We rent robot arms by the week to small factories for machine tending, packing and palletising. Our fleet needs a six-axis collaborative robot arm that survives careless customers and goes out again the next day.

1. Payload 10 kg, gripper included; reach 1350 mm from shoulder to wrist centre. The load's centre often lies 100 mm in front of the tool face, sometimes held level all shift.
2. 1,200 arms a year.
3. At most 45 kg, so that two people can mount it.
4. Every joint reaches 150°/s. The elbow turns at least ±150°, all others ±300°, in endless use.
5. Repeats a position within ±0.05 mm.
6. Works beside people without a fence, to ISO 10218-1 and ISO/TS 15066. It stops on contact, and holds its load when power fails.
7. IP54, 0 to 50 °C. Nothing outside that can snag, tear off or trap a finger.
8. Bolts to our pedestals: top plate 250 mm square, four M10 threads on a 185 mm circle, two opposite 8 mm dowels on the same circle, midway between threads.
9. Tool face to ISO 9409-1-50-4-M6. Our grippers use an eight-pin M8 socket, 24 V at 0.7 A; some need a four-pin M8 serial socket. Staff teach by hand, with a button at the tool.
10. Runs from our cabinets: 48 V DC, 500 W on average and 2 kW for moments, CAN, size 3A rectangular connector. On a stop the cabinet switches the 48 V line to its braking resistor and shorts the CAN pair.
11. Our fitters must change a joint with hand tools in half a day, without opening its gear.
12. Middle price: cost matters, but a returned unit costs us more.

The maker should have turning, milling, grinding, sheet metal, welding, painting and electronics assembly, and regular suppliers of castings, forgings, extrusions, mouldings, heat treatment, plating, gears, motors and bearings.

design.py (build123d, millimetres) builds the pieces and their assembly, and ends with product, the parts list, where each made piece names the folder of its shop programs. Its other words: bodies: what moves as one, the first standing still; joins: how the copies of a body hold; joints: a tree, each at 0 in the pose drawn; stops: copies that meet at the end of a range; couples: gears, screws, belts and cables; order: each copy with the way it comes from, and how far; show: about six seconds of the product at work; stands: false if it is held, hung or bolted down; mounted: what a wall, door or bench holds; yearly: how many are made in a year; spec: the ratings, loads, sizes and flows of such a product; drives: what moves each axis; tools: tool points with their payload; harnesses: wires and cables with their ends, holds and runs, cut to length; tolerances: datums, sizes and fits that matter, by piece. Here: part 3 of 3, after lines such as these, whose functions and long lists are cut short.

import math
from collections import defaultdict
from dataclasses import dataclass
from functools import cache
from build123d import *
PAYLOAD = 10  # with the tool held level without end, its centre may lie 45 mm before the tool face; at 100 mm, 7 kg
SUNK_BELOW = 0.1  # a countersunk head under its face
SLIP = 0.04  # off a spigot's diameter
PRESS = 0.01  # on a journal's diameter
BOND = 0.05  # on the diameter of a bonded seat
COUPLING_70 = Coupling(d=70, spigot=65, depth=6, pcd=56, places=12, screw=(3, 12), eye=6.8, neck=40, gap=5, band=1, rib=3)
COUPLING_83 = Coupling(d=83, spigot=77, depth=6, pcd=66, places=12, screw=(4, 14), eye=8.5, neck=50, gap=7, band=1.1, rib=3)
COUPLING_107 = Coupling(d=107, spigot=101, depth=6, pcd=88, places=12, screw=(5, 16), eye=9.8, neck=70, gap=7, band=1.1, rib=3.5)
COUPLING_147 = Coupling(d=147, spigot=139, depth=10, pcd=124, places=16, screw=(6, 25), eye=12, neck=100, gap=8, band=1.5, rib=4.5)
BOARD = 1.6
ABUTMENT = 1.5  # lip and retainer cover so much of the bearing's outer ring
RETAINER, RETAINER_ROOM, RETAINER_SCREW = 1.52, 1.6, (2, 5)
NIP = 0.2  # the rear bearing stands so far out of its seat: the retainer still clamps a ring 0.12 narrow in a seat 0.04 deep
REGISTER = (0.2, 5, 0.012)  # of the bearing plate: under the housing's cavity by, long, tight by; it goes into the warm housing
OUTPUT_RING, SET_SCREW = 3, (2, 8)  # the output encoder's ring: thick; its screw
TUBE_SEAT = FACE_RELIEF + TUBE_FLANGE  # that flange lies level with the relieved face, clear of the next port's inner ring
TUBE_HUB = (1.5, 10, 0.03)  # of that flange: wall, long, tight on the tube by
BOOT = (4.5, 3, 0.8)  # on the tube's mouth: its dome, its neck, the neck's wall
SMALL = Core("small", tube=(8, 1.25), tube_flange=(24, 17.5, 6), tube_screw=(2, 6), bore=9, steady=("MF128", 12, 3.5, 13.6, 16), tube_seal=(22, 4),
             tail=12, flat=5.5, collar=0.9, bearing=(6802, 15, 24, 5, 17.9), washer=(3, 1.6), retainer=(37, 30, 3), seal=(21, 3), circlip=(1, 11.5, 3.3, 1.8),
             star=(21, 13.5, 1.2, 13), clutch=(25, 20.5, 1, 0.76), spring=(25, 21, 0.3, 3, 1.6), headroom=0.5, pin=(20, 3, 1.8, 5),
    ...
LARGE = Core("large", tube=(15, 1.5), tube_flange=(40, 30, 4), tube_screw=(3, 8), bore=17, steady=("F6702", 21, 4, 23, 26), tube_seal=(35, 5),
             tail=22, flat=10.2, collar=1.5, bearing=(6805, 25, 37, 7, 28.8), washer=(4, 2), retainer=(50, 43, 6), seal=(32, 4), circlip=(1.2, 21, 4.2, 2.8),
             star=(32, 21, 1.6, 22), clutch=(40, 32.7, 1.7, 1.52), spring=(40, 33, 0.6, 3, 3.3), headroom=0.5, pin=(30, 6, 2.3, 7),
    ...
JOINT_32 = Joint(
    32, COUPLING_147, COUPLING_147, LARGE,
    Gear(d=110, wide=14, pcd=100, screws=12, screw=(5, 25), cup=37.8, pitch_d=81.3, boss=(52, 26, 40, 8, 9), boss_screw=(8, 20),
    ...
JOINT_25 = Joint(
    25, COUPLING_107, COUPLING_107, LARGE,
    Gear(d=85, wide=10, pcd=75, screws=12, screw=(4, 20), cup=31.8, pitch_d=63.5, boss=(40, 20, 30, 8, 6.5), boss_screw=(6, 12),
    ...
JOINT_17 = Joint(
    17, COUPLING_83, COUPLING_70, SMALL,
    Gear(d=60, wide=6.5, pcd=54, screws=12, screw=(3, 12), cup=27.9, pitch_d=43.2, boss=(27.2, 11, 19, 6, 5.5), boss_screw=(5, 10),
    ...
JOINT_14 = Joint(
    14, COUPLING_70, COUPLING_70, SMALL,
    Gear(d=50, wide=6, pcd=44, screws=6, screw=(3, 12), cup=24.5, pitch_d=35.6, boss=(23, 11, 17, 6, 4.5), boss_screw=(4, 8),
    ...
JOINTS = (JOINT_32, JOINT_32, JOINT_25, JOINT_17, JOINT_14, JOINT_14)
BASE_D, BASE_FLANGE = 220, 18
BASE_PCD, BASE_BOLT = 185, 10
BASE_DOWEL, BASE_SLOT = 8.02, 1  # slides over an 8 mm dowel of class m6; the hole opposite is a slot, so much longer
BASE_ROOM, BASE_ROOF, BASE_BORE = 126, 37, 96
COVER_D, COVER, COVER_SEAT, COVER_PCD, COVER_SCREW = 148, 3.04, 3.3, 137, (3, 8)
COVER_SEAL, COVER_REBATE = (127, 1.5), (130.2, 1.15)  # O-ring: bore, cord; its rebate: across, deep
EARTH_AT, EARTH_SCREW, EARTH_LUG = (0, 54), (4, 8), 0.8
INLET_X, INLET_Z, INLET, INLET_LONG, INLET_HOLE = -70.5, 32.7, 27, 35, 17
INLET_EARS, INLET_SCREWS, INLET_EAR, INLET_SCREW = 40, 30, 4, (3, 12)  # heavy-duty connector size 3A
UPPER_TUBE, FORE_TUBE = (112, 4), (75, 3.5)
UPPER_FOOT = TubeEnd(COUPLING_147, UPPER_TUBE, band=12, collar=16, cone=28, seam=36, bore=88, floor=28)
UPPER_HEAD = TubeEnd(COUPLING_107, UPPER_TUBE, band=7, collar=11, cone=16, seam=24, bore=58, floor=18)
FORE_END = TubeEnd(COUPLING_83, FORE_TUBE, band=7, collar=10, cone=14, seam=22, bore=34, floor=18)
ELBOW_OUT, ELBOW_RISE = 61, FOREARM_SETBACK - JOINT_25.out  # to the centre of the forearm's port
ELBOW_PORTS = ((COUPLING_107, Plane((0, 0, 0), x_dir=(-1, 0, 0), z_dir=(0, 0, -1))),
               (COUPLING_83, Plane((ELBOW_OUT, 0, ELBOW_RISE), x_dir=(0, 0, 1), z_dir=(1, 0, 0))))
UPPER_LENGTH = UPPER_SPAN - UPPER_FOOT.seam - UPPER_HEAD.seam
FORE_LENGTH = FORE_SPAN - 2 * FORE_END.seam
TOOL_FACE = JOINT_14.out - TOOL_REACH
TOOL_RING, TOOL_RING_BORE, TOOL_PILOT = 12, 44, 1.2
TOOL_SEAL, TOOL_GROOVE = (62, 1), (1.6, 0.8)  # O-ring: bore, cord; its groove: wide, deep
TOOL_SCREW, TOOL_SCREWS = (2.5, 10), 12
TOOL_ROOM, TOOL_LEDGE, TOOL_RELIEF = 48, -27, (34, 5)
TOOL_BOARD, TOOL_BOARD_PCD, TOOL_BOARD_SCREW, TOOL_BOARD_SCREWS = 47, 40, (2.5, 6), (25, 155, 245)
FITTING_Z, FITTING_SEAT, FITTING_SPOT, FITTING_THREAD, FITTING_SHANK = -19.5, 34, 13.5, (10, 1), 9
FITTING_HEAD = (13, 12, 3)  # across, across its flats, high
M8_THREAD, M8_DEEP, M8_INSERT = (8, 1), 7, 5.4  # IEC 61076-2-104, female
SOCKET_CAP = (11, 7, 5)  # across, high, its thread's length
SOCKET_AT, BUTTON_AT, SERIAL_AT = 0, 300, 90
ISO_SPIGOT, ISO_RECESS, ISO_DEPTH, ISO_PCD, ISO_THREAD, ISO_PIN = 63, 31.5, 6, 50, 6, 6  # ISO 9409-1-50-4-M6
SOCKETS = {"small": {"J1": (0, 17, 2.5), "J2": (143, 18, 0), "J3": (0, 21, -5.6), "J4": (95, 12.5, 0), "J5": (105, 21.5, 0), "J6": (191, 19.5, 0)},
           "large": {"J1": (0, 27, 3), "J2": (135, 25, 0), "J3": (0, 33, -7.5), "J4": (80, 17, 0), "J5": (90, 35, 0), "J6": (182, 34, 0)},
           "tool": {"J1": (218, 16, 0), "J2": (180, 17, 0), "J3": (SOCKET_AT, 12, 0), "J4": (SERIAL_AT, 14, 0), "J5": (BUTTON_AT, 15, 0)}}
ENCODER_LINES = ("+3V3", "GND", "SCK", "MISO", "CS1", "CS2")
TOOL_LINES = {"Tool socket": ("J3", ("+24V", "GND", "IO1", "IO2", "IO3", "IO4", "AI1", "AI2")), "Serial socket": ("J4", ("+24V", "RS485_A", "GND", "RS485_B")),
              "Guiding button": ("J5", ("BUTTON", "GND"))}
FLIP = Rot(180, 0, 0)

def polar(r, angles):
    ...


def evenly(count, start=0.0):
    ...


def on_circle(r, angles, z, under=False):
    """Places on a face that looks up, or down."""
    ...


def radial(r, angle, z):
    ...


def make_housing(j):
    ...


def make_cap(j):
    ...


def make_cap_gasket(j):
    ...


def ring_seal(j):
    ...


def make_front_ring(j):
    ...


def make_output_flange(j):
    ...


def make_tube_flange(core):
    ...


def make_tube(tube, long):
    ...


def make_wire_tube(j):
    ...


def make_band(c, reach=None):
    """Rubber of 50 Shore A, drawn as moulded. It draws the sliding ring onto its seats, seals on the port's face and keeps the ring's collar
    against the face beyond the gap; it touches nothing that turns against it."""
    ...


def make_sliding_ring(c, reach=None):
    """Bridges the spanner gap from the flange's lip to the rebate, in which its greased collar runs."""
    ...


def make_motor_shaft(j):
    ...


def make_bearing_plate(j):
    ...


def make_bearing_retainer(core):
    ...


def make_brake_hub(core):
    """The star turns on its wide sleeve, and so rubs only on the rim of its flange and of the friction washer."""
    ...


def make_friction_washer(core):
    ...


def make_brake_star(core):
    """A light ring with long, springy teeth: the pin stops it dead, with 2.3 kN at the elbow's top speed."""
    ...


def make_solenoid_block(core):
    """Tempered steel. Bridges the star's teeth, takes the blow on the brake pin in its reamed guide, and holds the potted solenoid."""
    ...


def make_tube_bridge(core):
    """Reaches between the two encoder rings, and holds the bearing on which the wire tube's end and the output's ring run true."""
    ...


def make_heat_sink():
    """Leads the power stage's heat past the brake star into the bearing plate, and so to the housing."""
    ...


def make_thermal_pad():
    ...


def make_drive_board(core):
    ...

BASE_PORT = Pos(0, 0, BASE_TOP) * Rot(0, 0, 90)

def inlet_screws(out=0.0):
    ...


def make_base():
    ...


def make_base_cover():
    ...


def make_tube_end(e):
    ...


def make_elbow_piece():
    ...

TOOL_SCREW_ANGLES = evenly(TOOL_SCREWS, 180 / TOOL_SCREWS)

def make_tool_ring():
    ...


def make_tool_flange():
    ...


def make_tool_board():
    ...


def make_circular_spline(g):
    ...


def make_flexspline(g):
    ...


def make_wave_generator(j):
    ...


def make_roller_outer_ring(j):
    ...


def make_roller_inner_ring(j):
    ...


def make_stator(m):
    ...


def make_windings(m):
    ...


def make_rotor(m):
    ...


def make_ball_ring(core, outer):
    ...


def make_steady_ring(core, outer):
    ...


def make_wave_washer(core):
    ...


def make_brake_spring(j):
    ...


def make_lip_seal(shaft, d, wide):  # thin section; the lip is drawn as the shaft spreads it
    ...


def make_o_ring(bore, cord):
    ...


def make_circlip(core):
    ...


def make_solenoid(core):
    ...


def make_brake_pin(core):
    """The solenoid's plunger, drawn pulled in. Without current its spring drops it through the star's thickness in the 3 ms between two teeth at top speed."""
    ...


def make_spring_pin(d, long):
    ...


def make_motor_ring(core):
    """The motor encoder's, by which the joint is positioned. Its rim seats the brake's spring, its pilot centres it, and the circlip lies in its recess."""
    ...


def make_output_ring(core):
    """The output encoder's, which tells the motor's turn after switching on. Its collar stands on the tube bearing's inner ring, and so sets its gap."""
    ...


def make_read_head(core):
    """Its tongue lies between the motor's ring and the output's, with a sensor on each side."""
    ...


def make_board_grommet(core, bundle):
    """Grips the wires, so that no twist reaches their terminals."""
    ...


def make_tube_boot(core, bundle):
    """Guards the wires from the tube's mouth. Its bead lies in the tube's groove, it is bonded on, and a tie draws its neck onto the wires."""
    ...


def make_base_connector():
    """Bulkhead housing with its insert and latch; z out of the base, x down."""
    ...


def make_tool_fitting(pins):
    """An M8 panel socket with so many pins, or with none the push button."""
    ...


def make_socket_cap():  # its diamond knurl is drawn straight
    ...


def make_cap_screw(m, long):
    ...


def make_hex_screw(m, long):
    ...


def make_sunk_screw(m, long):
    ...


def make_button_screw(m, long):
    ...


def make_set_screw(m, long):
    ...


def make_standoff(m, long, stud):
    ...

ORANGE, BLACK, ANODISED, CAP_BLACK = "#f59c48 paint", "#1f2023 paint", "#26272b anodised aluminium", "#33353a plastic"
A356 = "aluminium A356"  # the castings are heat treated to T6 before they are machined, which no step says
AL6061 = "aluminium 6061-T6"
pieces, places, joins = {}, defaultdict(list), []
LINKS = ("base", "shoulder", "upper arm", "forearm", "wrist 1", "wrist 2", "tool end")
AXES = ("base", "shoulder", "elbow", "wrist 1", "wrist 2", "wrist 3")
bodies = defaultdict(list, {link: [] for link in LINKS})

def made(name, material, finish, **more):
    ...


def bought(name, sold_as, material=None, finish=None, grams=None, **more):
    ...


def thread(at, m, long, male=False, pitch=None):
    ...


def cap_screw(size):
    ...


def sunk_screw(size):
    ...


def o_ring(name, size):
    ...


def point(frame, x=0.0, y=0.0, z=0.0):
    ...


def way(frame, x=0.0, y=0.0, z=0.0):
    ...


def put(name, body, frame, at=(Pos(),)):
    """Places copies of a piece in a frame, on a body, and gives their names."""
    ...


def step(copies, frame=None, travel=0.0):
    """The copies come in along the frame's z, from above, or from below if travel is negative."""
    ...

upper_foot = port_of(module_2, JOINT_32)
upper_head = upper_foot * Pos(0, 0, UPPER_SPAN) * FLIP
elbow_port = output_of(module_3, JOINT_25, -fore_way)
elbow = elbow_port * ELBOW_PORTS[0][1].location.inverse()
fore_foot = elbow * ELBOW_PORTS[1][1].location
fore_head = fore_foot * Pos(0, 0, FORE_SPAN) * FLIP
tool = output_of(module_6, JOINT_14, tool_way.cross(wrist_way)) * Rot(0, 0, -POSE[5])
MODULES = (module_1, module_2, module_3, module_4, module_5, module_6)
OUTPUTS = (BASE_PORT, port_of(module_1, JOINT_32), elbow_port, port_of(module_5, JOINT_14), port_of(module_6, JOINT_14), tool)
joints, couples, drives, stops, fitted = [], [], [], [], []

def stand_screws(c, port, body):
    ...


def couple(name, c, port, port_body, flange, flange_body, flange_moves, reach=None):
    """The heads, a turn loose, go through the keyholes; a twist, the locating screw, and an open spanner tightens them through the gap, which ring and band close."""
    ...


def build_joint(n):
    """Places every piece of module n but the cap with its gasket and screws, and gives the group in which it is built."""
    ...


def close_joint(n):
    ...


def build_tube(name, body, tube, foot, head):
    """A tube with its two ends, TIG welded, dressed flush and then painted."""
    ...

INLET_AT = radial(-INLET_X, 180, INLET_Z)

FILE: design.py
EARTH = Pos(*EARTH_AT, BASE_ROOF) * FLIP


def build_base():
    base = put(made("Base", A356, BLACK), "base", Pos())
    earth = bought("Earth screw M{}x{}".format(*EARTH_SCREW), "ISO4762 M{}x{}".format(*EARTH_SCREW), finish="zinc steel")  # the lug's teeth lock it
    return [step(base), step(put(earth, "base", EARTH * Pos(0, 0, EARTH_LUG)), EARTH, 20), stand_screws(COUPLING_147, BASE_PORT, "base")]


def fit_inlet():
    """The connector is wired outside the base; the slack of its wires goes back through the hole, and lies there in a loop."""
    inlet = put(bought("Base connector", "heavy-duty connector size 3A, bulkhead housing with latch and gasket, 2 x 40 A + 3 x 10 A + PE, IP65", "zinc", "#5c5f66 paint", 85), "base", INLET_AT)
    return [step(inlet, INLET_AT, 60), step(put(cap_screw(INLET_SCREW), "base", Pos(), inlet_screws(INLET_EAR)), INLET_AT, 12)]


def close_base():
    under = Pos(0, 0, COVER_SEAT - COVER)
    cover = put(made("Base cover", "aluminium 5052-H32", ANODISED), "base", under)
    seal = put(o_ring("Base O ring", COVER_SEAL), "base", Pos(0, 0, COVER_SEAT + COVER_REBATE[1] / 2))
    return [step(seal, under, -15), step(cover, under, -15),
            step(put(sunk_screw(COVER_SCREW), "base", under, on_circle(COVER_PCD / 2, evenly(4, 45), SUNK_BELOW, under=True)), under, -15)]


FITTINGS = {"Tool socket": ("M8 panel socket, 8 pins, with leads, 30 V 1.5 A, IP67", SOCKET_AT), "Serial socket": ("M8 panel socket, 4 pins, with leads, 30 V 3 A, IP67", SERIAL_AT),
            "Guiding button": ("sealed push button 10 mm, momentary, with leads, 24 V 0.1 A, IP67", BUTTON_AT)}


def build_tool_end():
    c, body = COUPLING_70, LINKS[-1]
    steps = [step(put(made("Tool flange", AL6061, ANODISED), body, tool)), step(put(made("Tool board", "FR4", "green"), body, tool * Pos(0, 0, TOOL_LEDGE)), tool, 30),
             step(put(cap_screw(TOOL_BOARD_SCREW), body, tool, on_circle(TOOL_BOARD_PCD / 2, TOOL_BOARD_SCREWS, TOOL_LEDGE + BOARD)), tool, 30)]
    for name, (sold_as, angle) in FITTINGS.items():
        seat = tool * radial(FITTING_SEAT, angle, FITTING_Z)
        mouth = [thread(Pos(0, 0, FITTING_HEAD[2]), M8_THREAD[0], M8_DEEP, pitch=M8_THREAD[1])] * (angle != BUTTON_AT)
        bought(name, sold_as, "brass", "nickel", 6, threads=[thread(Pos(), FITTING_THREAD[0], FITTING_SHANK, True, FITTING_THREAD[1]), *mouth])
        steps.append(step(put(name, body, seat), seat, 15))
    cap = bought("Socket cap", "knurled sealing cap for an M8 socket", "aluminium", "aluminium", threads=[thread(Pos(), M8_THREAD[0], SOCKET_CAP[2], True, M8_THREAD[1])])
    on_socket = tool * radial(FITTING_SEAT + FITTING_HEAD[2], SOCKET_AT, FITTING_Z)
    steps += [step(put(cap, body, on_socket), on_socket, 10),
              step(put(o_ring("Tool O ring", TOOL_SEAL), body, tool * Pos(0, 0, -TOOL_RING - TOOL_GROOVE[1] / 2)), tool, 15),
              step(put(made("Tool ring", AL6061, ANODISED), body, tool), tool, 15),
              step(put(sunk_screw(TOOL_SCREW), body, tool, on_circle(c.pcd / 2, TOOL_SCREW_ANGLES, -c.depth - SUNK_BELOW)), tool, 20), stand_screws(c, tool, body)]
    return {"group": "tool end", "steps": steps}


POSE_SENSE = (1, 1, -1, 1, -1, -1)  # of each axis, about its module's z
modules = [build_joint(n) for n in range(6)]
flanges = [parts["flange"] for parts in fitted]
upper_tube, upper_ends = build_tube("upper arm", "upper arm", "Upper arm tube", ("Upper arm flare", UPPER_FOOT, upper_foot), ("Upper arm end", UPPER_HEAD, upper_head))
fore_tube, fore_ends = build_tube("forearm", "forearm", "Forearm tube", ("Forearm end", FORE_END, fore_foot), ("Forearm end", FORE_END, fore_head))
elbow_piece = {"group": "elbow piece", "steps": [step(put(made("Elbow piece", A356, ORANGE), "forearm", elbow)),
                                                 stand_screws(COUPLING_107, elbow_port, "forearm"), stand_screws(COUPLING_83, fore_foot, "forearm")]}
order = [
    *build_base(),
    modules[0], *couple("base module", COUPLING_147, OUTPUTS[0], "base", flanges[0], "base", True), *fit_inlet(),
    modules[1], *couple("shoulder module", COUPLING_147, OUTPUTS[1], "shoulder", flanges[1], "shoulder", True),
    upper_tube, *couple("upper arm", COUPLING_147, upper_foot, "upper arm", upper_ends[0], "upper arm", True, UPPER_FOOT.band),
    modules[2], *couple("elbow module", COUPLING_107, upper_head, "upper arm", upper_ends[1], "upper arm", False),
    elbow_piece, *couple("elbow piece", COUPLING_107, OUTPUTS[2], "forearm", flanges[2], "forearm", False),
    fore_tube, *couple("forearm", COUPLING_83, fore_foot, "forearm", fore_ends[0], "forearm", True),
    modules[3], *couple("wrist 1 module", COUPLING_83, fore_head, "forearm", fore_ends[1], "forearm", False),
    modules[4], *couple("wrist 2 module", COUPLING_70, OUTPUTS[3], "wrist 1", flanges[3], "wrist 1", False),
    modules[5], *couple("wrist 3 module", COUPLING_70, OUTPUTS[4], "wrist 2", flanges[4], "wrist 2", False),
    build_tool_end(), *couple("tool end", COUPLING_70, OUTPUTS[5], "tool end", flanges[5], "tool end", False),
    *(closing for n in range(6) for closing in close_joint(n)), *close_base(),
]


# ================================================================ fits that are gauged
def fit(d, z, size, frame=Pos(), **more):
    return {"at": point(frame, 0, d / 2, z), "size": size, **more}


def level(r, z, place):
    return {"at": point(Pos(), 0, r, z), "place": place}


def gauged(*fits, **more):
    return {"general": "ISO 2768-mK", **more, "features": list(fits)}


def port_fit(c, face=Pos()):
    return fit(c.spigot, -c.depth / 2, "H8", face)


def spigot_fit(c):
    return fit(c.spigot - SLIP, -c.depth / 2, "h7")


# The gear asks that its three parts run true within 0.02 (sizes 14 and 17) or 0.025; the limits of these fits, summed in squares, leave 0.019 and 0.023.
# Its screws are tightened crosswise while the wave generator turns slowly, so that the play of the splines centres them.
FRONT_SEAT = {32: 0.02, 25: 0.02, 17: 0.015, 14: 0.015}  # position of the front bearing's seat, cut with the spline's
RECHUCKED = {32: 0.025, 25: 0.025, 17: 0.02, 14: 0.02}  # of the plate's register, cut on a mandrel in the spline's seat
OUTPUT_SEAT = {32: 0.025, 25: 0.025, 17: 0.018, 14: 0.018}  # of the output bearing's seat, cut with the spline's
REAR_SEAT = 0.015  # of the rear bearing's, cut with the plate's rim

def joint_fits(j):
    k, (_, journal, ball, wide, between) = j.core, j.core.bearing
    front, rear, stator, end = j.front_bearing + wide / 2, j.rear_bearing + wide / 2, j.stator_seat + 3, k.tail + 2 * PRESS
    spline, register, size = fit(j.gear.d, j.web_front - 2, "JS6"), fit(j.register + REGISTER[2], j.plate_seat + 3, "js6"), k.name.capitalize()
    web, skirt = point(Pos(), 0, j.gear.pitch_d / 2, j.web_front), point(Pos(), 0, j.plate_pcd / 2, j.plate_seat)
    shoulder, rubbing, seat = (journal + between) / 4, sum(k.clutch[:2]) / 4, fit(journal + PRESS, rear, "js5")
    return {f"Housing {j.size}": gauged(spline, fit(j.bearing[0], j.bearing_face, "H6", position=OUTPUT_SEAT[j.size]), fit(ball, front, "H6", position=FRONT_SEAT[j.size]),
                                        fit(j.motor.d + BOND, stator, "H8"), fit(j.register, j.plate_seat + 2, "H6", position=RECHUCKED[j.size]),
                                        port_fit(j.coupling, j.port_plane.location), datums=[web, spline["at"]]),
            f"Motor shaft {j.size}": gauged(fit(end, j.web_front - 3, "js6"), fit(journal + PRESS, front, "js5", ra=0.4), fit(j.motor.bore - BOND, stator, "h7"),
                                            seat, fit(end, j.plate_top + k.ring_seat, "js5"),
                                            level((k.tail + k.circlip[1]) / 4, j.plate_top + k.clip_seat + k.circlip[0], 0.05),  # sets the brake's spring
                                            datums=[point(Pos(), 0, shoulder, j.rear_bearing), seat["at"]]),
            f"{size} brake hub": gauged(level(rubbing, k.star_seat, 0.03), datums=[point(Pos(), 0, shoulder, -RETAINER_ROOM)]),
            f"{size} brake star": gauged(level(rubbing, k.star[2], 0.02), datums=[point(Pos(), 0, rubbing, 0)]),
            f"{size} solenoid block": gauged(fit(k.pin[1], k.star_room + 1, "H7", Pos(k.pin[0], 0))),
            f"Bearing plate {j.size}": gauged(register, fit(ball, rear, "H6", position=REAR_SEAT), level(ball / 2 - ABUTMENT / 2, j.rear_bearing, 0.02),
                                              level(ball / 2 + 1, j.retainer_seat - NIP, 0.02), datums=[skirt, register["at"]]),
            f"Front ring {j.size}": gauged(fit(j.bearing[0] - SLIP, j.bearing_face - 0.8, "h7"), fit(j.seal[1], j.ring_face + 3, "H8")),
            f"Output flange {j.size}": gauged(spigot_fit(j.output), fit(j.hub[2] - SLIP, j.out + j.bearing_face + 1, "h7"),
                                              fit(k.tube_flange[0], TUBE_SEAT - 1 - j.output.depth, "H8")),
            f"Wire tube {j.size}": gauged(fit(k.tube[0], j.tube_length / 2, "h5", ra=0.4)),
            f"{size} tube flange": gauged(fit(k.tube[0] - TUBE_HUB[2], TUBE_HUB[1] / 2, "H6"), fit(k.tube_flange[0] - SLIP, 1, "h7")),
            f"{size} tube bridge": gauged(fit(k.steady[1] - PRESS, k.tongue + 1, "JS6"))}


tolerances = {name: fits for j in JOINTS for name, fits in joint_fits(j).items()} | {
    "Base": gauged(port_fit(COUPLING_147, BASE_PORT), fit(BASE_DOWEL, BASE_FLANGE / 2, "H7", Pos(0, BASE_PCD / 2)),
                   fit(BASE_DOWEL, BASE_FLANGE / 2, "H7", Rot(0, 0, 180) * Pos(0, (BASE_PCD + BASE_SLOT) / 2)),  # the slot's width, at its round end
                   # the cover's threads are tapped in one set-up on the mill
                   *({"at": point(hole), "position": 0.15} for hole in on_circle(COVER_PCD / 2, evenly(4, 45), COVER_SEAT + 2))),
    "Elbow piece": gauged(*(port_fit(c, face.location) for c, face in ELBOW_PORTS)),
    "Upper arm flare": gauged(spigot_fit(UPPER_FOOT.coupling)),
    "Upper arm end": gauged(spigot_fit(UPPER_HEAD.coupling)),
    "Forearm end": gauged(spigot_fit(FORE_END.coupling)),
    "Tool ring": gauged(port_fit(COUPLING_70), fit(TOOL_ROOM - SLIP, -TOOL_RING - 0.5, "h7")),
    "Tool flange": gauged(fit(ISO_RECESS, TOOL_FACE + ISO_DEPTH / 2, "H7"), fit(ISO_SPIGOT, TOOL_FACE + ISO_DEPTH / 2, "h8"),
                          fit(ISO_PIN, TOOL_FACE + ISO_DEPTH / 2, "H7", Pos(ISO_PCD / 2, 0)), fit(TOOL_ROOM, -TOOL_RING - 1, "H8", Rot(0, 0, 90)))}

# ================================================================ wiring
# 48 V: from the cabinet by the base connector, 10.5 A on average and 42 A for moments, then from terminal to terminal of the six drive boards to the tool board.
#   The cabinet's shunt takes the braking energy. A stop button halts the arm on its motors, and then acts by two channels, neither of which needs a controller:
#   1. The rail is switched from the supply over to the shunt. Under 40.6 V each board's converter shuts off.
#   2. The CAN pair is shorted. Each board's timer, which only traffic on that pair keeps going, runs out in 22 ms, whatever a sinking joint feeds into the rail.
#   Either takes the gate supply from the bridges and the current from the solenoids, so that the brake pins drop.
#   Each length is guarded where it starts: AWG14 by the cabinet's 16 A breaker, AWG18 by an 8 A fuse on the elbow's board, AWG20 by a 6.3 A fuse at the inlet
#   of each wrist board, AWG26 by a 1 A fuse on the last of them.
# 12 V 1 A (gate drivers, behind the timer's switch) and 3.3 V 0.3 A (controller, CAN, encoders): step-down converters on each drive board.
# 24 V 0.8 A (tool and serial sockets alone; switched, and limited to 1.3 A) and 3.3 V 0.2 A: two step-down converters on the tool board, each from 48 V.
# Motors (31, 31, 21, 5.5, 2.7 and 2.7 A at rated torque; 47, 47, 30, 8.5, 7 and 7 A at peak): three half bridges of the joint's own board, by its motor leads.
#   A thermistor beside the bridges, and the winding's heat worked out from it and the current, limit the torque of a hot joint.
# Brakes (48 V and 0.67 A for 0.1 s, then chopped to 12 V and 0.17 A): a fuse and two switches in series, the controller's and the timer's, by the brake leads.
# Encoders: the board's serial input, by its encoder leads.
# CAN: a twisted pair beside the 48 V pair, ended by 120 ohms on the tool board. Guiding button: an input of the tool board.
BUS = (("AWG14", 10.5, "+48V"), ("AWG14", 8.5, "+48V"), ("AWG14", 6, "+48V"), ("AWG18", 4, "VOUT>VIN"), ("AWG20", 2.8, "+48V>VIN"), ("AWG20", 1.7, "+48V>VIN"),
       ("AWG26", 0.6, "VOUT>+48V"))  # to each board: size, amps, net (VOUT lies behind a fuse, VIN ahead of one)
MOTOR_LEADS = {32: "AWG10", 25: "AWG12", 17: "AWG20", 14: "AWG22"}
BUS_LENGTHS = (((160, 175), 192, (20, 27)), ((110, 120), 192, (20, 27)), ((90, 105), 485, (75, 90)), ((19, 27), 164, 98, 490, (60, 75)),
               ((12, 22), 152, (60, 73)), ((12, 22), 123, (60, 73)), ((12, 22), 119, (70, 70)))  # to the first hold (48 V, CAN), from hold to hold, onward
FREE_LENGTHS = {"Motor": (38, 38, 35, 28, 28, 28), "Brake": (33, 33, 33, 29, 29, 29), "Encoder": (30, 30, 30, 29, 29, 29), "Tool": (20, 19, 18), "Earth": (145,)}
PAIRS = ("power", "CAN")
PORT_SOCKETS, TUBE_SOCKETS, TOOL_SOCKETS = ("J1", "J3"), ("J2", "J4"), ("J1", "J2")  # of the two pairs; only J3 and J4 are alike, and they lie in parallel
TIED = 3  # from a tube end's bore to the middle of the bus
PLUG_LOOP = 10.5  # wires arch so high over the board into an upright plug


def socket_place(board, ref):
    angle, r, aside = SOCKETS[board][ref]
    return (Rot(0, 0, angle) * Pos(r, aside)).position


def port_ways(n, tube_end=None):
    """For each pair its end on board n, and its way over the board's edge, down past the bearing plate and into the port's middle, or to a tube end's tie."""
    j, frame = JOINTS[n], MODULES[n]
    top, edge, lane = j.board_z + BOARD, j.core.board / 2 - 1, j.channel + 2.5
    bend = min(j.port - j.coupling.depth - BOOT[0] - BOOT[1] - lane, j.plate_seat)
    for pair, ref, side in zip(PAIRS, PORT_SOCKETS, (1, -1)):
        plug, y = socket_place(j.core.name, ref), side * j.core.wire_notch / 8
        arch = [((plug.X + edge) / 2, (plug.Y + y) / 2, top + PLUG_LOOP)] * (pair == "CAN")
        onward = [(lane + 4, y, tube_end.bore / 2 + 1)] if tube_end else [(lane, y, j.plate_seat + 2), (lane + 0.3 * bend, y / 2, 0.3 * bend)]
        spots = [*arch, (edge + (lane - edge) / 2, y, top - 1), *onward]
        facing = {} if pair == "CAN" else {"out": way(frame, x=1)}
        yield {"board": fitted[n]["board"], "ref": ref, **facing}, [point(frame, *spot) for spot in spots]


def tube_ways(n):
    """For each pair its end on board n, and its way to the board's grommet."""
    j, frame, board = JOINTS[n], MODULES[n], fitted[n]["board"]
    terminal, plug = (socket_place(j.core.name, ref) for ref in TUBE_SOCKETS)
    yield {"board": board, "ref": TUBE_SOCKETS[0], "out": way(frame, *-terminal.normalized())}, []
    threaded = {"fitted_in_place": True} if j.core is SMALL else {}  # the crimped contacts pass the small tube, and their housing goes on after
    yield {"board": board, "ref": TUBE_SOCKETS[1], **threaded}, [point(frame, plug.X / 2, plug.Y / 2, j.board_z + BOARD + PLUG_LOOP)]


def inlet_end(x, pitch):
    return {"on": "Base connector-1", "by": "ferrule", "at": point(INLET_AT, x), "out": way(INLET_AT, z=-1), "row": way(INLET_AT, y=1), "pitch": pitch}


def inlet_ways():
    yield inlet_end(-3, 6), [[-42, -3, INLET_Z], [-18, -30, 24], [15, -30, 18], [20, -5, 18], [2, 0, 32]]
    yield inlet_end(5, 3), [[-42, -3, INLET_Z - 6], [-22, -36, 14], [18, -38, 10], [24, -2, 10], [0, 3, 28]]


def tool_board_ways():
    """Both pairs are plugged with the tool end held off, and curl round the boot as it is put on."""
    for ref, sense in zip(TOOL_SOCKETS, (1, -1)):
        angle, r, _ = SOCKETS["tool"][ref]
        curl = ((r, 20, -10.5), (r - 1, 70, -9.5), (r - 3, 120, -11.5), (6, 145, -17))
        yield {"board": "Tool board-1", "ref": ref}, [point(tool * Rot(0, 0, angle + sense * on), out, 0, z) for out, on, z in curl]


def tube_holds(n):
    """The wires twist in the tube, between the board's grommet and the tie on the tube's boot."""
    j, frame, parts = JOINTS[n], MODULES[n], fitted[n]
    along = {"along": way(frame, z=1)}
    return [("grommet", {"by": parts["grommet"], "at": point(frame, z=j.board_z + BOARD / 2), **along}),
            ("boot", {"tie": parts["boot"], "at": point(frame, z=j.flange_face - BOOT[0] - BOOT[1] / 2), **along, "after": parts["wired"]})]


def arm_hold(name, copy, e, port):
    """A tie through the two holes in a tube end's neck draws the bus against its bore; it is looped while the end is open, and its head lies in the spanner gap."""
    return name, {"tie": copy[0], "at": point(port, e.bore / 2 - TIED, 0, e.tie), "along": way(port, z=1), "after": copy[0]}


def bus():
    """Seven lengths of both pairs, from the base connector to the tool board. Each is led through its coupling before that is closed"""
    foot, head, bend, wrist = (arm_hold(*hold) for hold in (("foot", upper_ends[0], UPPER_FOOT, upper_foot), ("head", upper_ends[1], UPPER_HEAD, upper_head),
                                                            ("bend", fore_ends[0], FORE_END, fore_foot), ("wrist", fore_ends[1], FORE_END, fore_head)))
    braided = {"head": [], "bend": [point(elbow, 0.3 * ELBOW_RISE, 0, 0.9 * ELBOW_RISE)], "wrist": []}  # in the arm's links: the way to the braid's end
    stretches = [(inlet_ways(), tube_holds(0)[::-1], tube_ways(0)), (port_ways(0), tube_holds(1)[::-1], tube_ways(1)), (port_ways(1, UPPER_FOOT), [foot, head], port_ways(2, UPPER_HEAD)),
                 (tube_ways(2), [*tube_holds(2), bend, wrist], port_ways(3, FORE_END)), (tube_ways(3), tube_holds(3), port_ways(4)), (tube_ways(4), tube_holds(4), port_ways(5)),
                 (tube_ways(5), tube_holds(5), tool_board_ways())]
    for n, ((ways_in, holds, ways_on), (size, amps, plus), (lengths_in, *between, lengths_on)) in enumerate(zip(stretches, BUS, BUS_LENGTHS)):
        names, ends = list(dict(holds)), {}
        runs = [{"via": [start, length, *braided.get(stop, []), stop], **({"cover": "braid"} if stop in braided else {})}
                for start, length, stop in zip(names, between, names[1:])]  # the CAN pair stays twisted here too
        for side, hold, ways, lengths in (("a", names[0], ways_in, lengths_in), ("b", names[-1], ways_on, lengths_on)):
            for pair, (end, spots), length in zip(PAIRS, ways, lengths):
                ends[f"{pair} {side}"] = end
                runs.append({"via": [f"{pair} {side}", length, *spots, hold], **({"cover": "twisted"} if pair == "CAN" else {})})
        wires = {"power": [(plus, f"{size} red", amps), ("GND", f"{size} black", amps)], "CAN": [("CANH", "AWG28 white", 0.05), ("CANL", "AWG28 blue", 0.05)]}
        yield {"name": f"Bus {n + 1}", "after": f"@{AXES[min(n, 5)]} module", "ends": ends, "holds": dict(holds), "runs": runs,
               "wires": [[net, f"{pair} a.{pin}", f"{pair} b.{pin}", f"{kind} PTFE flex", load] for pair in PAIRS for pin, (net, kind, load) in enumerate(wires[pair], 1)]}


def harness(name, after, first, spots, second, wires, length, **cover):
    return {"name": name, "after": after, "ends": {"a": first, "b": second}, "runs": [{"via": ["a", length, *spots, "b"], **cover}],
            "wires": [[net, f"a.{pin}", f"b.{pin}", kind, amps] for pin, (net, kind, amps) in enumerate(wires, 1)]}


def joint_leads(n):
    """Motor, brake and encoders to the joint's own board."""
    j, frame, parts, axis = JOINTS[n], MODULES[n], fitted[n], AXES[n].capitalize()
    k, top = j.core, j.core.standoff[1] + BOARD
    notch = k.board / 2 - 2.5

    def lead(copy, at, pitch):
        return {"on": copy, "by": "lead", "at": point(at), "out": way(at, z=1), "row": way(at, y=1), "pitch": pitch}

    def over_the_edge(deck, ref):
        above = Vector(point(frame * Pos(socket_place(k.name, ref)), z=j.plate_top + top + PLUG_LOOP)) + Vector(point(deck, notch, 0, top + PLUG_LOOP))
        return [point(deck, notch, 0, top), point(Pos(above / 2))], {"board": parts["board"], "ref": ref}

    coil = frame * Rot(0, 0, k.leads_at) * Pos(j.winding_r, 0, j.stator_end + j.motor.winding)
    past_the_star = [point(frame * Rot(0, 0, k.leads_at), max(k.pads[0], j.winding_r), 0, j.plate_top)]
    brake, head = (frame * Pos(0, 0, j.plate_top) * Rot(0, 0, angle) for angle in (k.brake_at, k.head_at))
    return [harness(f"{axis} motor leads", parts["wired"], lead(parts["windings"], coil, k.lead_notch / 4), past_the_star,
                    {"board": parts["board"], "ref": "J7", "out": way(frame, z=-1)},
                    [(phase, f"{MOTOR_LEADS[j.size]} black PTFE flex", j.rated_amps) for phase in "UVW"], FREE_LENGTHS["Motor"][n], dressed=True),
            harness(f"{axis} brake leads", parts["wired"], lead(parts["solenoid"], brake * radial(k.pin[0] + k.solenoid[0] / 2, 0, k.block[2] + 1.5), 1),
                    *over_the_edge(brake, "J5"), [("COIL", "AWG28 red PTFE", 0.17), ("BRAKE", "AWG28 black PTFE", 0.17)], FREE_LENGTHS["Brake"][n]),
            harness(f"{axis} encoder leads", parts["wired"], lead(parts["head"], head * Pos(k.block[0] - 1.5, 0, k.tongue_top), 0.8),
                    *over_the_edge(head, "J6"), [(net, f"AWG30 {colour} PTFE", 0.05) for net, colour in zip(ENCODER_LINES, COLOURS)], FREE_LENGTHS["Encoder"][n])]


def tool_leads():
    for n, (name, (ref, lines)) in enumerate(TOOL_LINES.items()):
        angle, r, _ = SOCKETS["tool"][ref]
        back = tool * radial(FITTING_SEAT - FITTING_SHANK, angle, FITTING_Z)
        pins = {str(pin): point(back, x, y) for pin, (x, y) in enumerate(polar(1.5, evenly(len(lines), 90)), 1)}
        yield harness(f"{name} leads", f"{name}-1", {"on": f"{name}-1", "by": "lead", "at": point(back), "out": way(back, z=-1), "pins": pins},
                      [point(tool * Rot(0, 0, angle), r + 3.5, 0, TOOL_LEDGE + BOARD + PLUG_LOOP + 1)], {"board": "Tool board-1", "ref": ref, "fitted_in_place": True},
                      [(net, f"AWG28 {colour} PTFE", 0.8 if net in ("GND", "+24V") else 0.1) for net, colour in zip(lines, COLOURS)], FREE_LENGTHS["Tool"][n])


COLOURS = ("red", "black", "yellow", "green", "white", "blue", "grey", "brown")
earth_lug = {"on": "Base-1", "by": f"ring M{EARTH_SCREW[0]}", "at": point(EARTH), "out": way(Rot(0, 0, 225), x=1), "row": way(EARTH, z=1)}
harnesses = [*bus(), *(leads for n in range(6) for leads in joint_leads(n)), *tool_leads(),
             harness("Earth", "Earth screw M{}x{}-1".format(*EARTH_SCREW), inlet_end(1, 1), [[-42, 3, INLET_Z - 2], [-14, 10, 16], [-12, 26, 10], [-34, 26, 16], [-26, 28, 31]],
                     earth_lug, [("PE", "AWG14 green-yellow PTFE", 0)], FREE_LENGTHS["Earth"][0])]

if __name__ == "__main__":
    assembly = Compound(children=[
        *[at * make_base() for at in places["Base"]],  # Base
        *[at * make_band(COUPLING_107) for at in places["Sealing band 107"]],  # Sealing band 107
        *[at * make_band(COUPLING_147) for at in places["Sealing band 147"]],  # Sealing band 147
        *[at * make_band(COUPLING_147, UPPER_FOOT.band) for at in places["Wide sealing band"]],  # Wide sealing band
        *[at * make_band(COUPLING_70) for at in places["Sealing band 70"]],  # Sealing band 70
        *[at * make_band(COUPLING_83) for at in places["Sealing band 83"]],  # Sealing band 83
        *[at * make_base_cover() for at in places["Base cover"]],  # Base cover
        *[at * make_bearing_plate(JOINT_14) for at in places["Bearing plate 14"]],  # Bearing plate 14
        *[at * make_bearing_plate(JOINT_17) for at in places["Bearing plate 17"]],  # Bearing plate 17
        *[at * make_bearing_plate(JOINT_25) for at in places["Bearing plate 25"]],  # Bearing plate 25
        *[at * make_bearing_plate(JOINT_32) for at in places["Bearing plate 32"]],  # Bearing plate 32
        *[at * make_bearing_retainer(LARGE) for at in places["Large bearing retainer"]],  # Large bearing retainer
        *[at * make_bearing_retainer(SMALL) for at in places["Small bearing retainer"]],  # Small bearing retainer
        *[at * make_brake_hub(LARGE) for at in places["Large brake hub"]],  # Large brake hub
        *[at * make_brake_hub(SMALL) for at in places["Small brake hub"]],  # Small brake hub
        *[at * make_brake_star(LARGE) for at in places["Large brake star"]],  # Large brake star
        *[at * make_brake_star(SMALL) for at in places["Small brake star"]],  # Small brake star
        *[at * make_cap(JOINT_14) for at in places["Cap 14"]],  # Cap 14
        *[at * make_cap(JOINT_17) for at in places["Cap 17"]],  # Cap 17
        *[at * make_cap(JOINT_25) for at in places["Cap 25"]],  # Cap 25
        *[at * make_cap(JOINT_32) for at in places["Cap 32"]],  # Cap 32
        *[at * make_cap_gasket(JOINT_14) for at in places["Cap gasket 14"]],  # Cap gasket 14
        *[at * make_cap_gasket(JOINT_17) for at in places["Cap gasket 17"]],  # Cap gasket 17
        *[at * make_cap_gasket(JOINT_25) for at in places["Cap gasket 25"]],  # Cap gasket 25
        *[at * make_cap_gasket(JOINT_32) for at in places["Cap gasket 32"]],  # Cap gasket 32
        *[at * make_drive_board(LARGE) for at in places["Large drive board"]],  # Large drive board
        *[at * make_drive_board(LARGE) for at in places["Elbow drive board"]],  # Elbow drive board
        *[at * make_drive_board(SMALL) for at in places["Small drive board"]],  # Small drive board
        *[at * make_drive_board(SMALL) for at in places["Wrist 3 drive board"]],  # Wrist 3 drive board
        *[at * make_elbow_piece() for at in places["Elbow piece"]],  # Elbow piece
        *[at * make_friction_washer(LARGE) for at in places["Large friction washer"]],  # Large friction washer
        *[at * make_friction_washer(SMALL) for at in places["Small friction washer"]],  # Small friction washer
        *[at * make_front_ring(JOINT_14) for at in places["Front ring 14"]],  # Front ring 14
        *[at * make_front_ring(JOINT_17) for at in places["Front ring 17"]],  # Front ring 17
        *[at * make_front_ring(JOINT_25) for at in places["Front ring 25"]],  # Front ring 25
        *[at * make_front_ring(JOINT_32) for at in places["Front ring 32"]],  # Front ring 32
        *[at * make_heat_sink() for at in places["Heat sink"]],  # Heat sink
        *[at * make_housing(JOINT_14) for at in places["Housing 14"]],  # Housing 14
        *[at * make_housing(JOINT_17) for at in places["Housing 17"]],  # Housing 17
        *[at * make_housing(JOINT_25) for at in places["Housing 25"]],  # Housing 25
        *[at * make_housing(JOINT_32) for at in places["Housing 32"]],  # Housing 32
        *[at * make_motor_shaft(JOINT_14) for at in places["Motor shaft 14"]],  # Motor shaft 14
        *[at * make_motor_shaft(JOINT_17) for at in places["Motor shaft 17"]],  # Motor shaft 17
        *[at * make_motor_shaft(JOINT_25) for at in places["Motor shaft 25"]],  # Motor shaft 25
        *[at * make_motor_shaft(JOINT_32) for at in places["Motor shaft 32"]],  # Motor shaft 32
        *[at * make_output_flange(JOINT_14) for at in places["Output flange 14"]],  # Output flange 14
        *[at * make_output_flange(JOINT_17) for at in places["Output flange 17"]],  # Output flange 17
        *[at * make_output_flange(JOINT_25) for at in places["Output flange 25"]],  # Output flange 25
        *[at * make_output_flange(JOINT_32) for at in places["Output flange 32"]],  # Output flange 32
        *[at * make_sliding_ring(COUPLING_107) for at in places["Sliding ring 107"]],  # Sliding ring 107
        *[at * make_sliding_ring(COUPLING_147) for at in places["Sliding ring 147"]],  # Sliding ring 147
        *[at * make_sliding_ring(COUPLING_147, UPPER_FOOT.band) for at in places["Wide sliding ring"]],  # Wide sliding ring
        *[at * make_sliding_ring(COUPLING_70) for at in places["Sliding ring 70"]],  # Sliding ring 70
        *[at * make_sliding_ring(COUPLING_83) for at in places["Sliding ring 83"]],  # Sliding ring 83
        *[at * make_solenoid_block(LARGE) for at in places["Large solenoid block"]],  # Large solenoid block
        *[at * make_solenoid_block(SMALL) for at in places["Small solenoid block"]],  # Small solenoid block
        *[at * make_tool_board() for at in places["Tool board"]],  # Tool board
        *[at * make_tool_flange() for at in places["Tool flange"]],  # Tool flange
        *[at * make_tool_ring() for at in places["Tool ring"]],  # Tool ring
        *[at * make_tube(FORE_TUBE, FORE_LENGTH) for at in places["Forearm tube"]],  # Forearm tube
        *[at * make_tube(UPPER_TUBE, UPPER_LENGTH) for at in places["Upper arm tube"]],  # Upper arm tube
        *[at * make_tube_bridge(LARGE) for at in places["Large tube bridge"]],  # Large tube bridge
        *[at * make_tube_bridge(SMALL) for at in places["Small tube bridge"]],  # Small tube bridge
        *[at * make_tube_end(FORE_END) for at in places["Forearm end"]],  # Forearm end
        *[at * make_tube_end(UPPER_FOOT) for at in places["Upper arm flare"]],  # Upper arm flare
        *[at * make_tube_end(UPPER_HEAD) for at in places["Upper arm end"]],  # Upper arm end
        *[at * make_tube_flange(LARGE) for at in places["Large tube flange"]],  # Large tube flange
        *[at * make_tube_flange(SMALL) for at in places["Small tube flange"]],  # Small tube flange
        *[at * make_wire_tube(JOINT_14) for at in places["Wire tube 14"]],  # Wire tube 14
        *[at * make_wire_tube(JOINT_17) for at in places["Wire tube 17"]],  # Wire tube 17
        *[at * make_wire_tube(JOINT_25) for at in places["Wire tube 25"]],  # Wire tube 25
        *[at * make_wire_tube(JOINT_32) for at in places["Wire tube 32"]],  # Wire tube 32
        *[at * make_ball_ring(LARGE, outer=False) for at in places["Bearing 6805 inner ring"]],  # Bearing 6805 inner ring
        *[at * make_ball_ring(LARGE, outer=True) for at in places["Bearing 6805 outer ring"]],  # Bearing 6805 outer ring
        *[at * make_ball_ring(SMALL, outer=False) for at in places["Bearing 6802 inner ring"]],  # Bearing 6802 inner ring
        *[at * make_ball_ring(SMALL, outer=True) for at in places["Bearing 6802 outer ring"]],  # Bearing 6802 outer ring
        *[at * make_base_connector() for at in places["Base connector"]],  # Base connector
        *[at * make_board_grommet(LARGE, JOINT_25.bundle) for at in places["Large board grommet 3.6"]],  # Large board grommet 3.6
        *[at * make_board_grommet(LARGE, JOINT_32.bundle) for at in places["Large board grommet 5"]],  # Large board grommet 5
        *[at * make_board_grommet(SMALL, JOINT_17.bundle) for at in places["Small board grommet 3"]],  # Small board grommet 3
        *[at * make_brake_pin(LARGE) for at in places["Large brake pin"]],  # Large brake pin
        *[at * make_brake_pin(SMALL) for at in places["Small brake pin"]],  # Small brake pin
        *[at * make_brake_spring(JOINT_14) for at in places["Brake wave spring 14"]],  # Brake wave spring 14
        *[at * make_brake_spring(JOINT_17) for at in places["Brake wave spring 17"]],  # Brake wave spring 17
        *[at * make_brake_spring(JOINT_25) for at in places["Brake wave spring 25"]],  # Brake wave spring 25
        *[at * make_brake_spring(JOINT_32) for at in places["Brake wave spring 32"]],  # Brake wave spring 32
        *[at * make_circlip(LARGE) for at in places["Large circlip"]],  # Large circlip
        *[at * make_circlip(SMALL) for at in places["Small circlip"]],  # Small circlip
        *[at * make_circular_spline(JOINT_14.gear) for at in places["Circular spline 14"]],  # Circular spline 14
        *[at * make_circular_spline(JOINT_17.gear) for at in places["Circular spline 17"]],  # Circular spline 17
        *[at * make_circular_spline(JOINT_25.gear) for at in places["Circular spline 25"]],  # Circular spline 25
        *[at * make_circular_spline(JOINT_32.gear) for at in places["Circular spline 32"]],  # Circular spline 32
        *[at * make_flexspline(JOINT_14.gear) for at in places["Flexspline 14"]],  # Flexspline 14
        *[at * make_flexspline(JOINT_17.gear) for at in places["Flexspline 17"]],  # Flexspline 17
        *[at * make_flexspline(JOINT_25.gear) for at in places["Flexspline 25"]],  # Flexspline 25
        *[at * make_flexspline(JOINT_32.gear) for at in places["Flexspline 32"]],  # Flexspline 32
        *[at * make_lip_seal(*JOINT_14.seal) for at in places["Output seal 14"]],  # Output seal 14
        *[at * make_lip_seal(*JOINT_17.seal) for at in places["Output seal 17"]],  # Output seal 17
        *[at * make_lip_seal(*JOINT_25.seal) for at in places["Output seal 25"]],  # Output seal 25
        *[at * make_lip_seal(*JOINT_32.seal) for at in places["Output seal 32"]],  # Output seal 32
        *[at * make_lip_seal(LARGE.bearing[1], *LARGE.seal) for at in places["Large shaft seal"]],  # Large shaft seal
        *[at * make_lip_seal(SMALL.bearing[1], *SMALL.seal) for at in places["Small shaft seal"]],  # Small shaft seal
        *[at * make_lip_seal(LARGE.tube[0], *LARGE.tube_seal) for at in places["Large tube seal"]],  # Large tube seal
        *[at * make_lip_seal(SMALL.tube[0], *SMALL.tube_seal) for at in places["Small tube seal"]],  # Small tube seal
        *[at * make_motor_ring(LARGE) for at in places["Large motor encoder ring"]],  # Large motor encoder ring
        *[at * make_motor_ring(SMALL) for at in places["Small motor encoder ring"]],  # Small motor encoder ring
        *[at * make_o_ring(*COVER_SEAL) for at in places["Base O ring"]],  # Base O ring
        *[at * make_o_ring(*TOOL_SEAL) for at in places["Tool O ring"]],  # Tool O ring
        *[at * make_o_ring(*ring_seal(JOINT_14)) for at in places["O ring 14"]],  # O ring 14
        *[at * make_o_ring(*ring_seal(JOINT_17)) for at in places["O ring 17"]],  # O ring 17
        *[at * make_o_ring(*ring_seal(JOINT_25)) for at in places["O ring 25"]],  # O ring 25
        *[at * make_o_ring(*ring_seal(JOINT_32)) for at in places["O ring 32"]],  # O ring 32
        *[at * make_output_ring(LARGE) for at in places["Large output encoder ring"]],  # Large output encoder ring
        *[at * make_output_ring(SMALL) for at in places["Small output encoder ring"]],  # Small output encoder ring
        *[at * make_read_head(LARGE) for at in places["Large encoder head"]],  # Large encoder head
        *[at * make_read_head(SMALL) for at in places["Small encoder head"]],  # Small encoder head
        *[at * make_roller_inner_ring(JOINT_14) for at in places["Output bearing 14 inner ring"]],  # Output bearing 14 inner ring
        *[at * make_roller_inner_ring(JOINT_17) for at in places["Output bearing 17 inner ring"]],  # Output bearing 17 inner ring
        *[at * make_roller_inner_ring(JOINT_25) for at in places["Output bearing 25 inner ring"]],  # Output bearing 25 inner ring
        *[at * make_roller_inner_ring(JOINT_32) for at in places["Output bearing 32 inner ring"]],  # Output bearing 32 inner ring
        *[at * make_roller_outer_ring(JOINT_14) for at in places["Output bearing 14 outer ring"]],  # Output bearing 14 outer ring
        *[at * make_roller_outer_ring(JOINT_17) for at in places["Output bearing 17 outer ring"]],  # Output bearing 17 outer ring
        *[at * make_roller_outer_ring(JOINT_25) for at in places["Output bearing 25 outer ring"]],  # Output bearing 25 outer ring
        *[at * make_roller_outer_ring(JOINT_32) for at in places["Output bearing 32 outer ring"]],  # Output bearing 32 outer ring
        *[at * make_rotor(JOINT_14.motor) for at in places["Motor rotor 14"]],  # Motor rotor 14
        *[at * make_rotor(JOINT_17.motor) for at in places["Motor rotor 17"]],  # Motor rotor 17
        *[at * make_rotor(JOINT_25.motor) for at in places["Motor rotor 25"]],  # Motor rotor 25
        *[at * make_rotor(JOINT_32.motor) for at in places["Motor rotor 32"]],  # Motor rotor 32
        *[at * make_socket_cap() for at in places["Socket cap"]],  # Socket cap
        *[at * make_solenoid(LARGE) for at in places["Large brake solenoid"]],  # Large brake solenoid
        *[at * make_solenoid(SMALL) for at in places["Small brake solenoid"]],  # Small brake solenoid
        *[at * make_spring_pin(*LARGE.dowel[:2]) for at in places["Spring pin 4x12"]],  # Spring pin 4x12
        *[at * make_spring_pin(*SMALL.dowel[:2]) for at in places["Spring pin 2x8"]],  # Spring pin 2x8
        *[at * make_stator(JOINT_14.motor) for at in places["Motor stator 14"]],  # Motor stator 14
        *[at * make_stator(JOINT_17.motor) for at in places["Motor stator 17"]],  # Motor stator 17
        *[at * make_stator(JOINT_25.motor) for at in places["Motor stator 25"]],  # Motor stator 25
        *[at * make_stator(JOINT_32.motor) for at in places["Motor stator 32"]],  # Motor stator 32
        *[at * make_steady_ring(LARGE, outer=False) for at in places["Large tube bearing inner ring"]],  # Large tube bearing inner ring
        *[at * make_steady_ring(SMALL, outer=False) for at in places["Small tube bearing inner ring"]],  # Small tube bearing inner ring
        *[at * make_steady_ring(LARGE, outer=True) for at in places["Large tube bearing outer ring"]],  # Large tube bearing outer ring
        *[at * make_steady_ring(SMALL, outer=True) for at in places["Small tube bearing outer ring"]],  # Small tube bearing outer ring
        *[at * make_thermal_pad() for at in places["Thermal pad"]],  # Thermal pad
        *[at * make_tool_fitting(0) for at in places["Guiding button"]],  # Guiding button
        *[at * make_tool_fitting(4) for at in places["Serial socket"]],  # Serial socket
        *[at * make_tool_fitting(8) for at in places["Tool socket"]],  # Tool socket
        *[at * make_tube_boot(LARGE, JOINT_25.bundle) for at in places["Large tube boot 3.6"]],  # Large tube boot 3.6
        *[at * make_tube_boot(LARGE, JOINT_32.bundle) for at in places["Large tube boot 5"]],  # Large tube boot 5
        *[at * make_tube_boot(SMALL, JOINT_17.bundle) for at in places["Small tube boot 3"]],  # Small tube boot 3
        *[at * make_wave_generator(JOINT_14) for at in places["Wave generator 14"]],  # Wave generator 14
        *[at * make_wave_generator(JOINT_17) for at in places["Wave generator 17"]],  # Wave generator 17
        *[at * make_wave_generator(JOINT_25) for at in places["Wave generator 25"]],  # Wave generator 25
        *[at * make_wave_generator(JOINT_32) for at in places["Wave generator 32"]],  # Wave generator 32
        *[at * make_wave_washer(LARGE) for at in places["Large wave washer"]],  # Large wave washer
        *[at * make_wave_washer(SMALL) for at in places["Small wave washer"]],  # Small wave washer
        *[at * make_windings(JOINT_14.motor) for at in places["Motor windings 14"]],  # Motor windings 14
        *[at * make_windings(JOINT_17.motor) for at in places["Motor windings 17"]],  # Motor windings 17
        *[at * make_windings(JOINT_25.motor) for at in places["Motor windings 25"]],  # Motor windings 25
        *[at * make_windings(JOINT_32.motor) for at in places["Motor windings 32"]],  # Motor windings 32
        *[at * make_button_screw(3, 8) for at in places["Button screw M3x8, nylon patch"]],  # Button screw M3x8, nylon patch
        *[at * make_button_screw(4, 8) for at in places["Button screw M4x8, nylon patch"]],  # Button screw M4x8, nylon patch

        *[at * make_cap_screw(2.5, 12) for at in places["Socket screw M2.5x12, thread lock"]],  # Socket screw M2.5x12, thread lock
        *[at * make_cap_screw(2.5, 16) for at in places["Socket screw M2.5x16, thread lock"]],  # Socket screw M2.5x16, thread lock
        *[at * make_cap_screw(2.5, 6) for at in places["Socket screw M2.5x6, thread lock"]],  # Socket screw M2.5x6, thread lock
        *[at * make_cap_screw(3, 12) for at in places["Socket screw M3x12, thread lock"]],  # Socket screw M3x12, thread lock
        *[at * make_cap_screw(3, 16) for at in places["Socket screw M3x16, thread lock"]],  # Socket screw M3x16, thread lock
        *[at * make_cap_screw(3, 20) for at in places["Socket screw M3x20, thread lock"]],  # Socket screw M3x20, thread lock
        *[at * make_cap_screw(3, 25) for at in places["Socket screw M3x25, thread lock"]],  # Socket screw M3x25, thread lock
        *[at * make_cap_screw(3, 8) for at in places["Socket screw M3x8, thread lock"]],  # Socket screw M3x8, thread lock
        *[at * make_cap_screw(4, 20) for at in places["Socket screw M4x20, thread lock"]],  # Socket screw M4x20, thread lock
        *[at * make_cap_screw(4, 25) for at in places["Socket screw M4x25, thread lock"]],  # Socket screw M4x25, thread lock
        *[at * make_cap_screw(4, 30) for at in places["Socket screw M4x30, thread lock"]],  # Socket screw M4x30, thread lock
        *[at * make_cap_screw(4, 8) for at in places["Socket screw M4x8, thread lock"]],  # Socket screw M4x8, thread lock
        *[at * make_cap_screw(4, 8) for at in places["Earth screw M4x8"]],  # Earth screw M4x8
        *[at * make_cap_screw(5, 10) for at in places["Socket screw M5x10, thread lock"]],  # Socket screw M5x10, thread lock
        *[at * make_cap_screw(5, 20) for at in places["Socket screw M5x20, thread lock"]],  # Socket screw M5x20, thread lock
        *[at * make_cap_screw(5, 25) for at in places["Socket screw M5x25, thread lock"]],  # Socket screw M5x25, thread lock
        *[at * make_cap_screw(5, 35) for at in places["Socket screw M5x35, thread lock"]],  # Socket screw M5x35, thread lock
        *[at * make_cap_screw(6, 12) for at in places["Socket screw M6x12, thread lock"]],  # Socket screw M6x12, thread lock
        *[at * make_cap_screw(6, 25) for at in places["Socket screw M6x25, thread lock"]],  # Socket screw M6x25, thread lock
        *[at * make_cap_screw(8, 20) for at in places["Socket screw M8x20, thread lock"]],  # Socket screw M8x20, thread lock
        *[at * make_hex_screw(3, 12) for at in places["Coupling screw M3x12, thread lock"]],  # Coupling screw M3x12, thread lock
        *[at * make_hex_screw(4, 14) for at in places["Coupling screw M4x14, thread lock"]],  # Coupling screw M4x14, thread lock
        *[at * make_hex_screw(5, 16) for at in places["Coupling screw M5x16, thread lock"]],  # Coupling screw M5x16, thread lock
        *[at * make_hex_screw(6, 25) for at in places["Coupling screw M6x25, thread lock"]],  # Coupling screw M6x25, thread lock
        *[at * make_set_screw(*SET_SCREW) for at in places["Set screw M2x8, thread lock"]],  # Set screw M2x8, thread lock
        *[at * make_standoff(*JOINT_14.post[:3]) for at in places["Standoff M3x25"]],  # Standoff M3x25
        *[at * make_standoff(*JOINT_17.post[:3]) for at in places["Standoff M3x30"]],  # Standoff M3x30
        *[at * make_standoff(*JOINT_25.post[:3]) for at in places["Standoff M3x35"]],  # Standoff M3x35
        *[at * make_standoff(*JOINT_32.post[:3]) for at in places["Standoff M4x45"]],  # Standoff M4x45
        *[at * make_standoff(*LARGE.standoff[:3]) for at in places["Standoff M3x22"]],  # Standoff M3x22
        *[at * make_standoff(*SMALL.standoff[:3]) for at in places["Standoff M2.5x17"]],  # Standoff M2.5x17
        *[at * make_sunk_screw(2, 5) for at in places["Countersunk screw M2x5, thread lock"]],  # Countersunk screw M2x5, thread lock
        *[at * make_sunk_screw(2, 6) for at in places["Countersunk screw M2x6, thread lock"]],  # Countersunk screw M2x6, thread lock
        *[at * make_sunk_screw(2.5, 10) for at in places["Countersunk screw M2.5x10, thread lock"]],  # Countersunk screw M2.5x10, thread lock
        *[at * make_sunk_screw(3, 8) for at in places["Countersunk screw M3x8, thread lock"]],  # Countersunk screw M3x8, thread lock
    ])

product = {
    "name": "Six-axis collaborative robot arm, 10 kg",
    "yearly": 1200,
    "pieces": pieces,
    "bodies": bodies,
    "joins": joins,
    "joints": joints,
    "stops": stops,
    "couples": couples,
    "drives": drives,
    "tools": [{"on": "Tool flange-1", "at": point(tool, z=TOOL_FACE), "payload_kg": PAYLOAD}],
    "harnesses": harnesses,
    "tolerances": tolerances,
    "order": order,
    "show": [
        {"move": {"base": -40, "shoulder": -55, "elbow": 5, "wrist 1": -50, "wrist 2": -30}, "seconds": 1.2},
        {"move": {"shoulder": -75, "elbow": -5, "wrist 1": -80}, "seconds": 0.7},
        {"move": {"shoulder": -50, "elbow": 15, "wrist 1": -35}, "seconds": 0.7},
        {"move": {"base": 140, "wrist 3": 90}, "seconds": 1.6},
        {"move": {"shoulder": -90, "elbow": 30, "wrist 1": -60}, "seconds": 0.8},
        {"move": {"base": 0, "shoulder": -80, "elbow": 165, "wrist 1": 30, "wrist 2": 60, "wrist 3": -90}, "seconds": 1.5},
        {"move": {axis: 0 for axis in AXES}, "seconds": 1.5},
    ],
    "stands": False,
    "mounted": ["Base-1"],
    "spec": {"grams": 38500, "volts": 48, "watts": 500, "ip": 54, "celsius": [0, 50], "mates": [["Tool flange-1", f"PCD {ISO_PCD}"], ["Base-1", f"PCD {BASE_PCD}"]]},
}
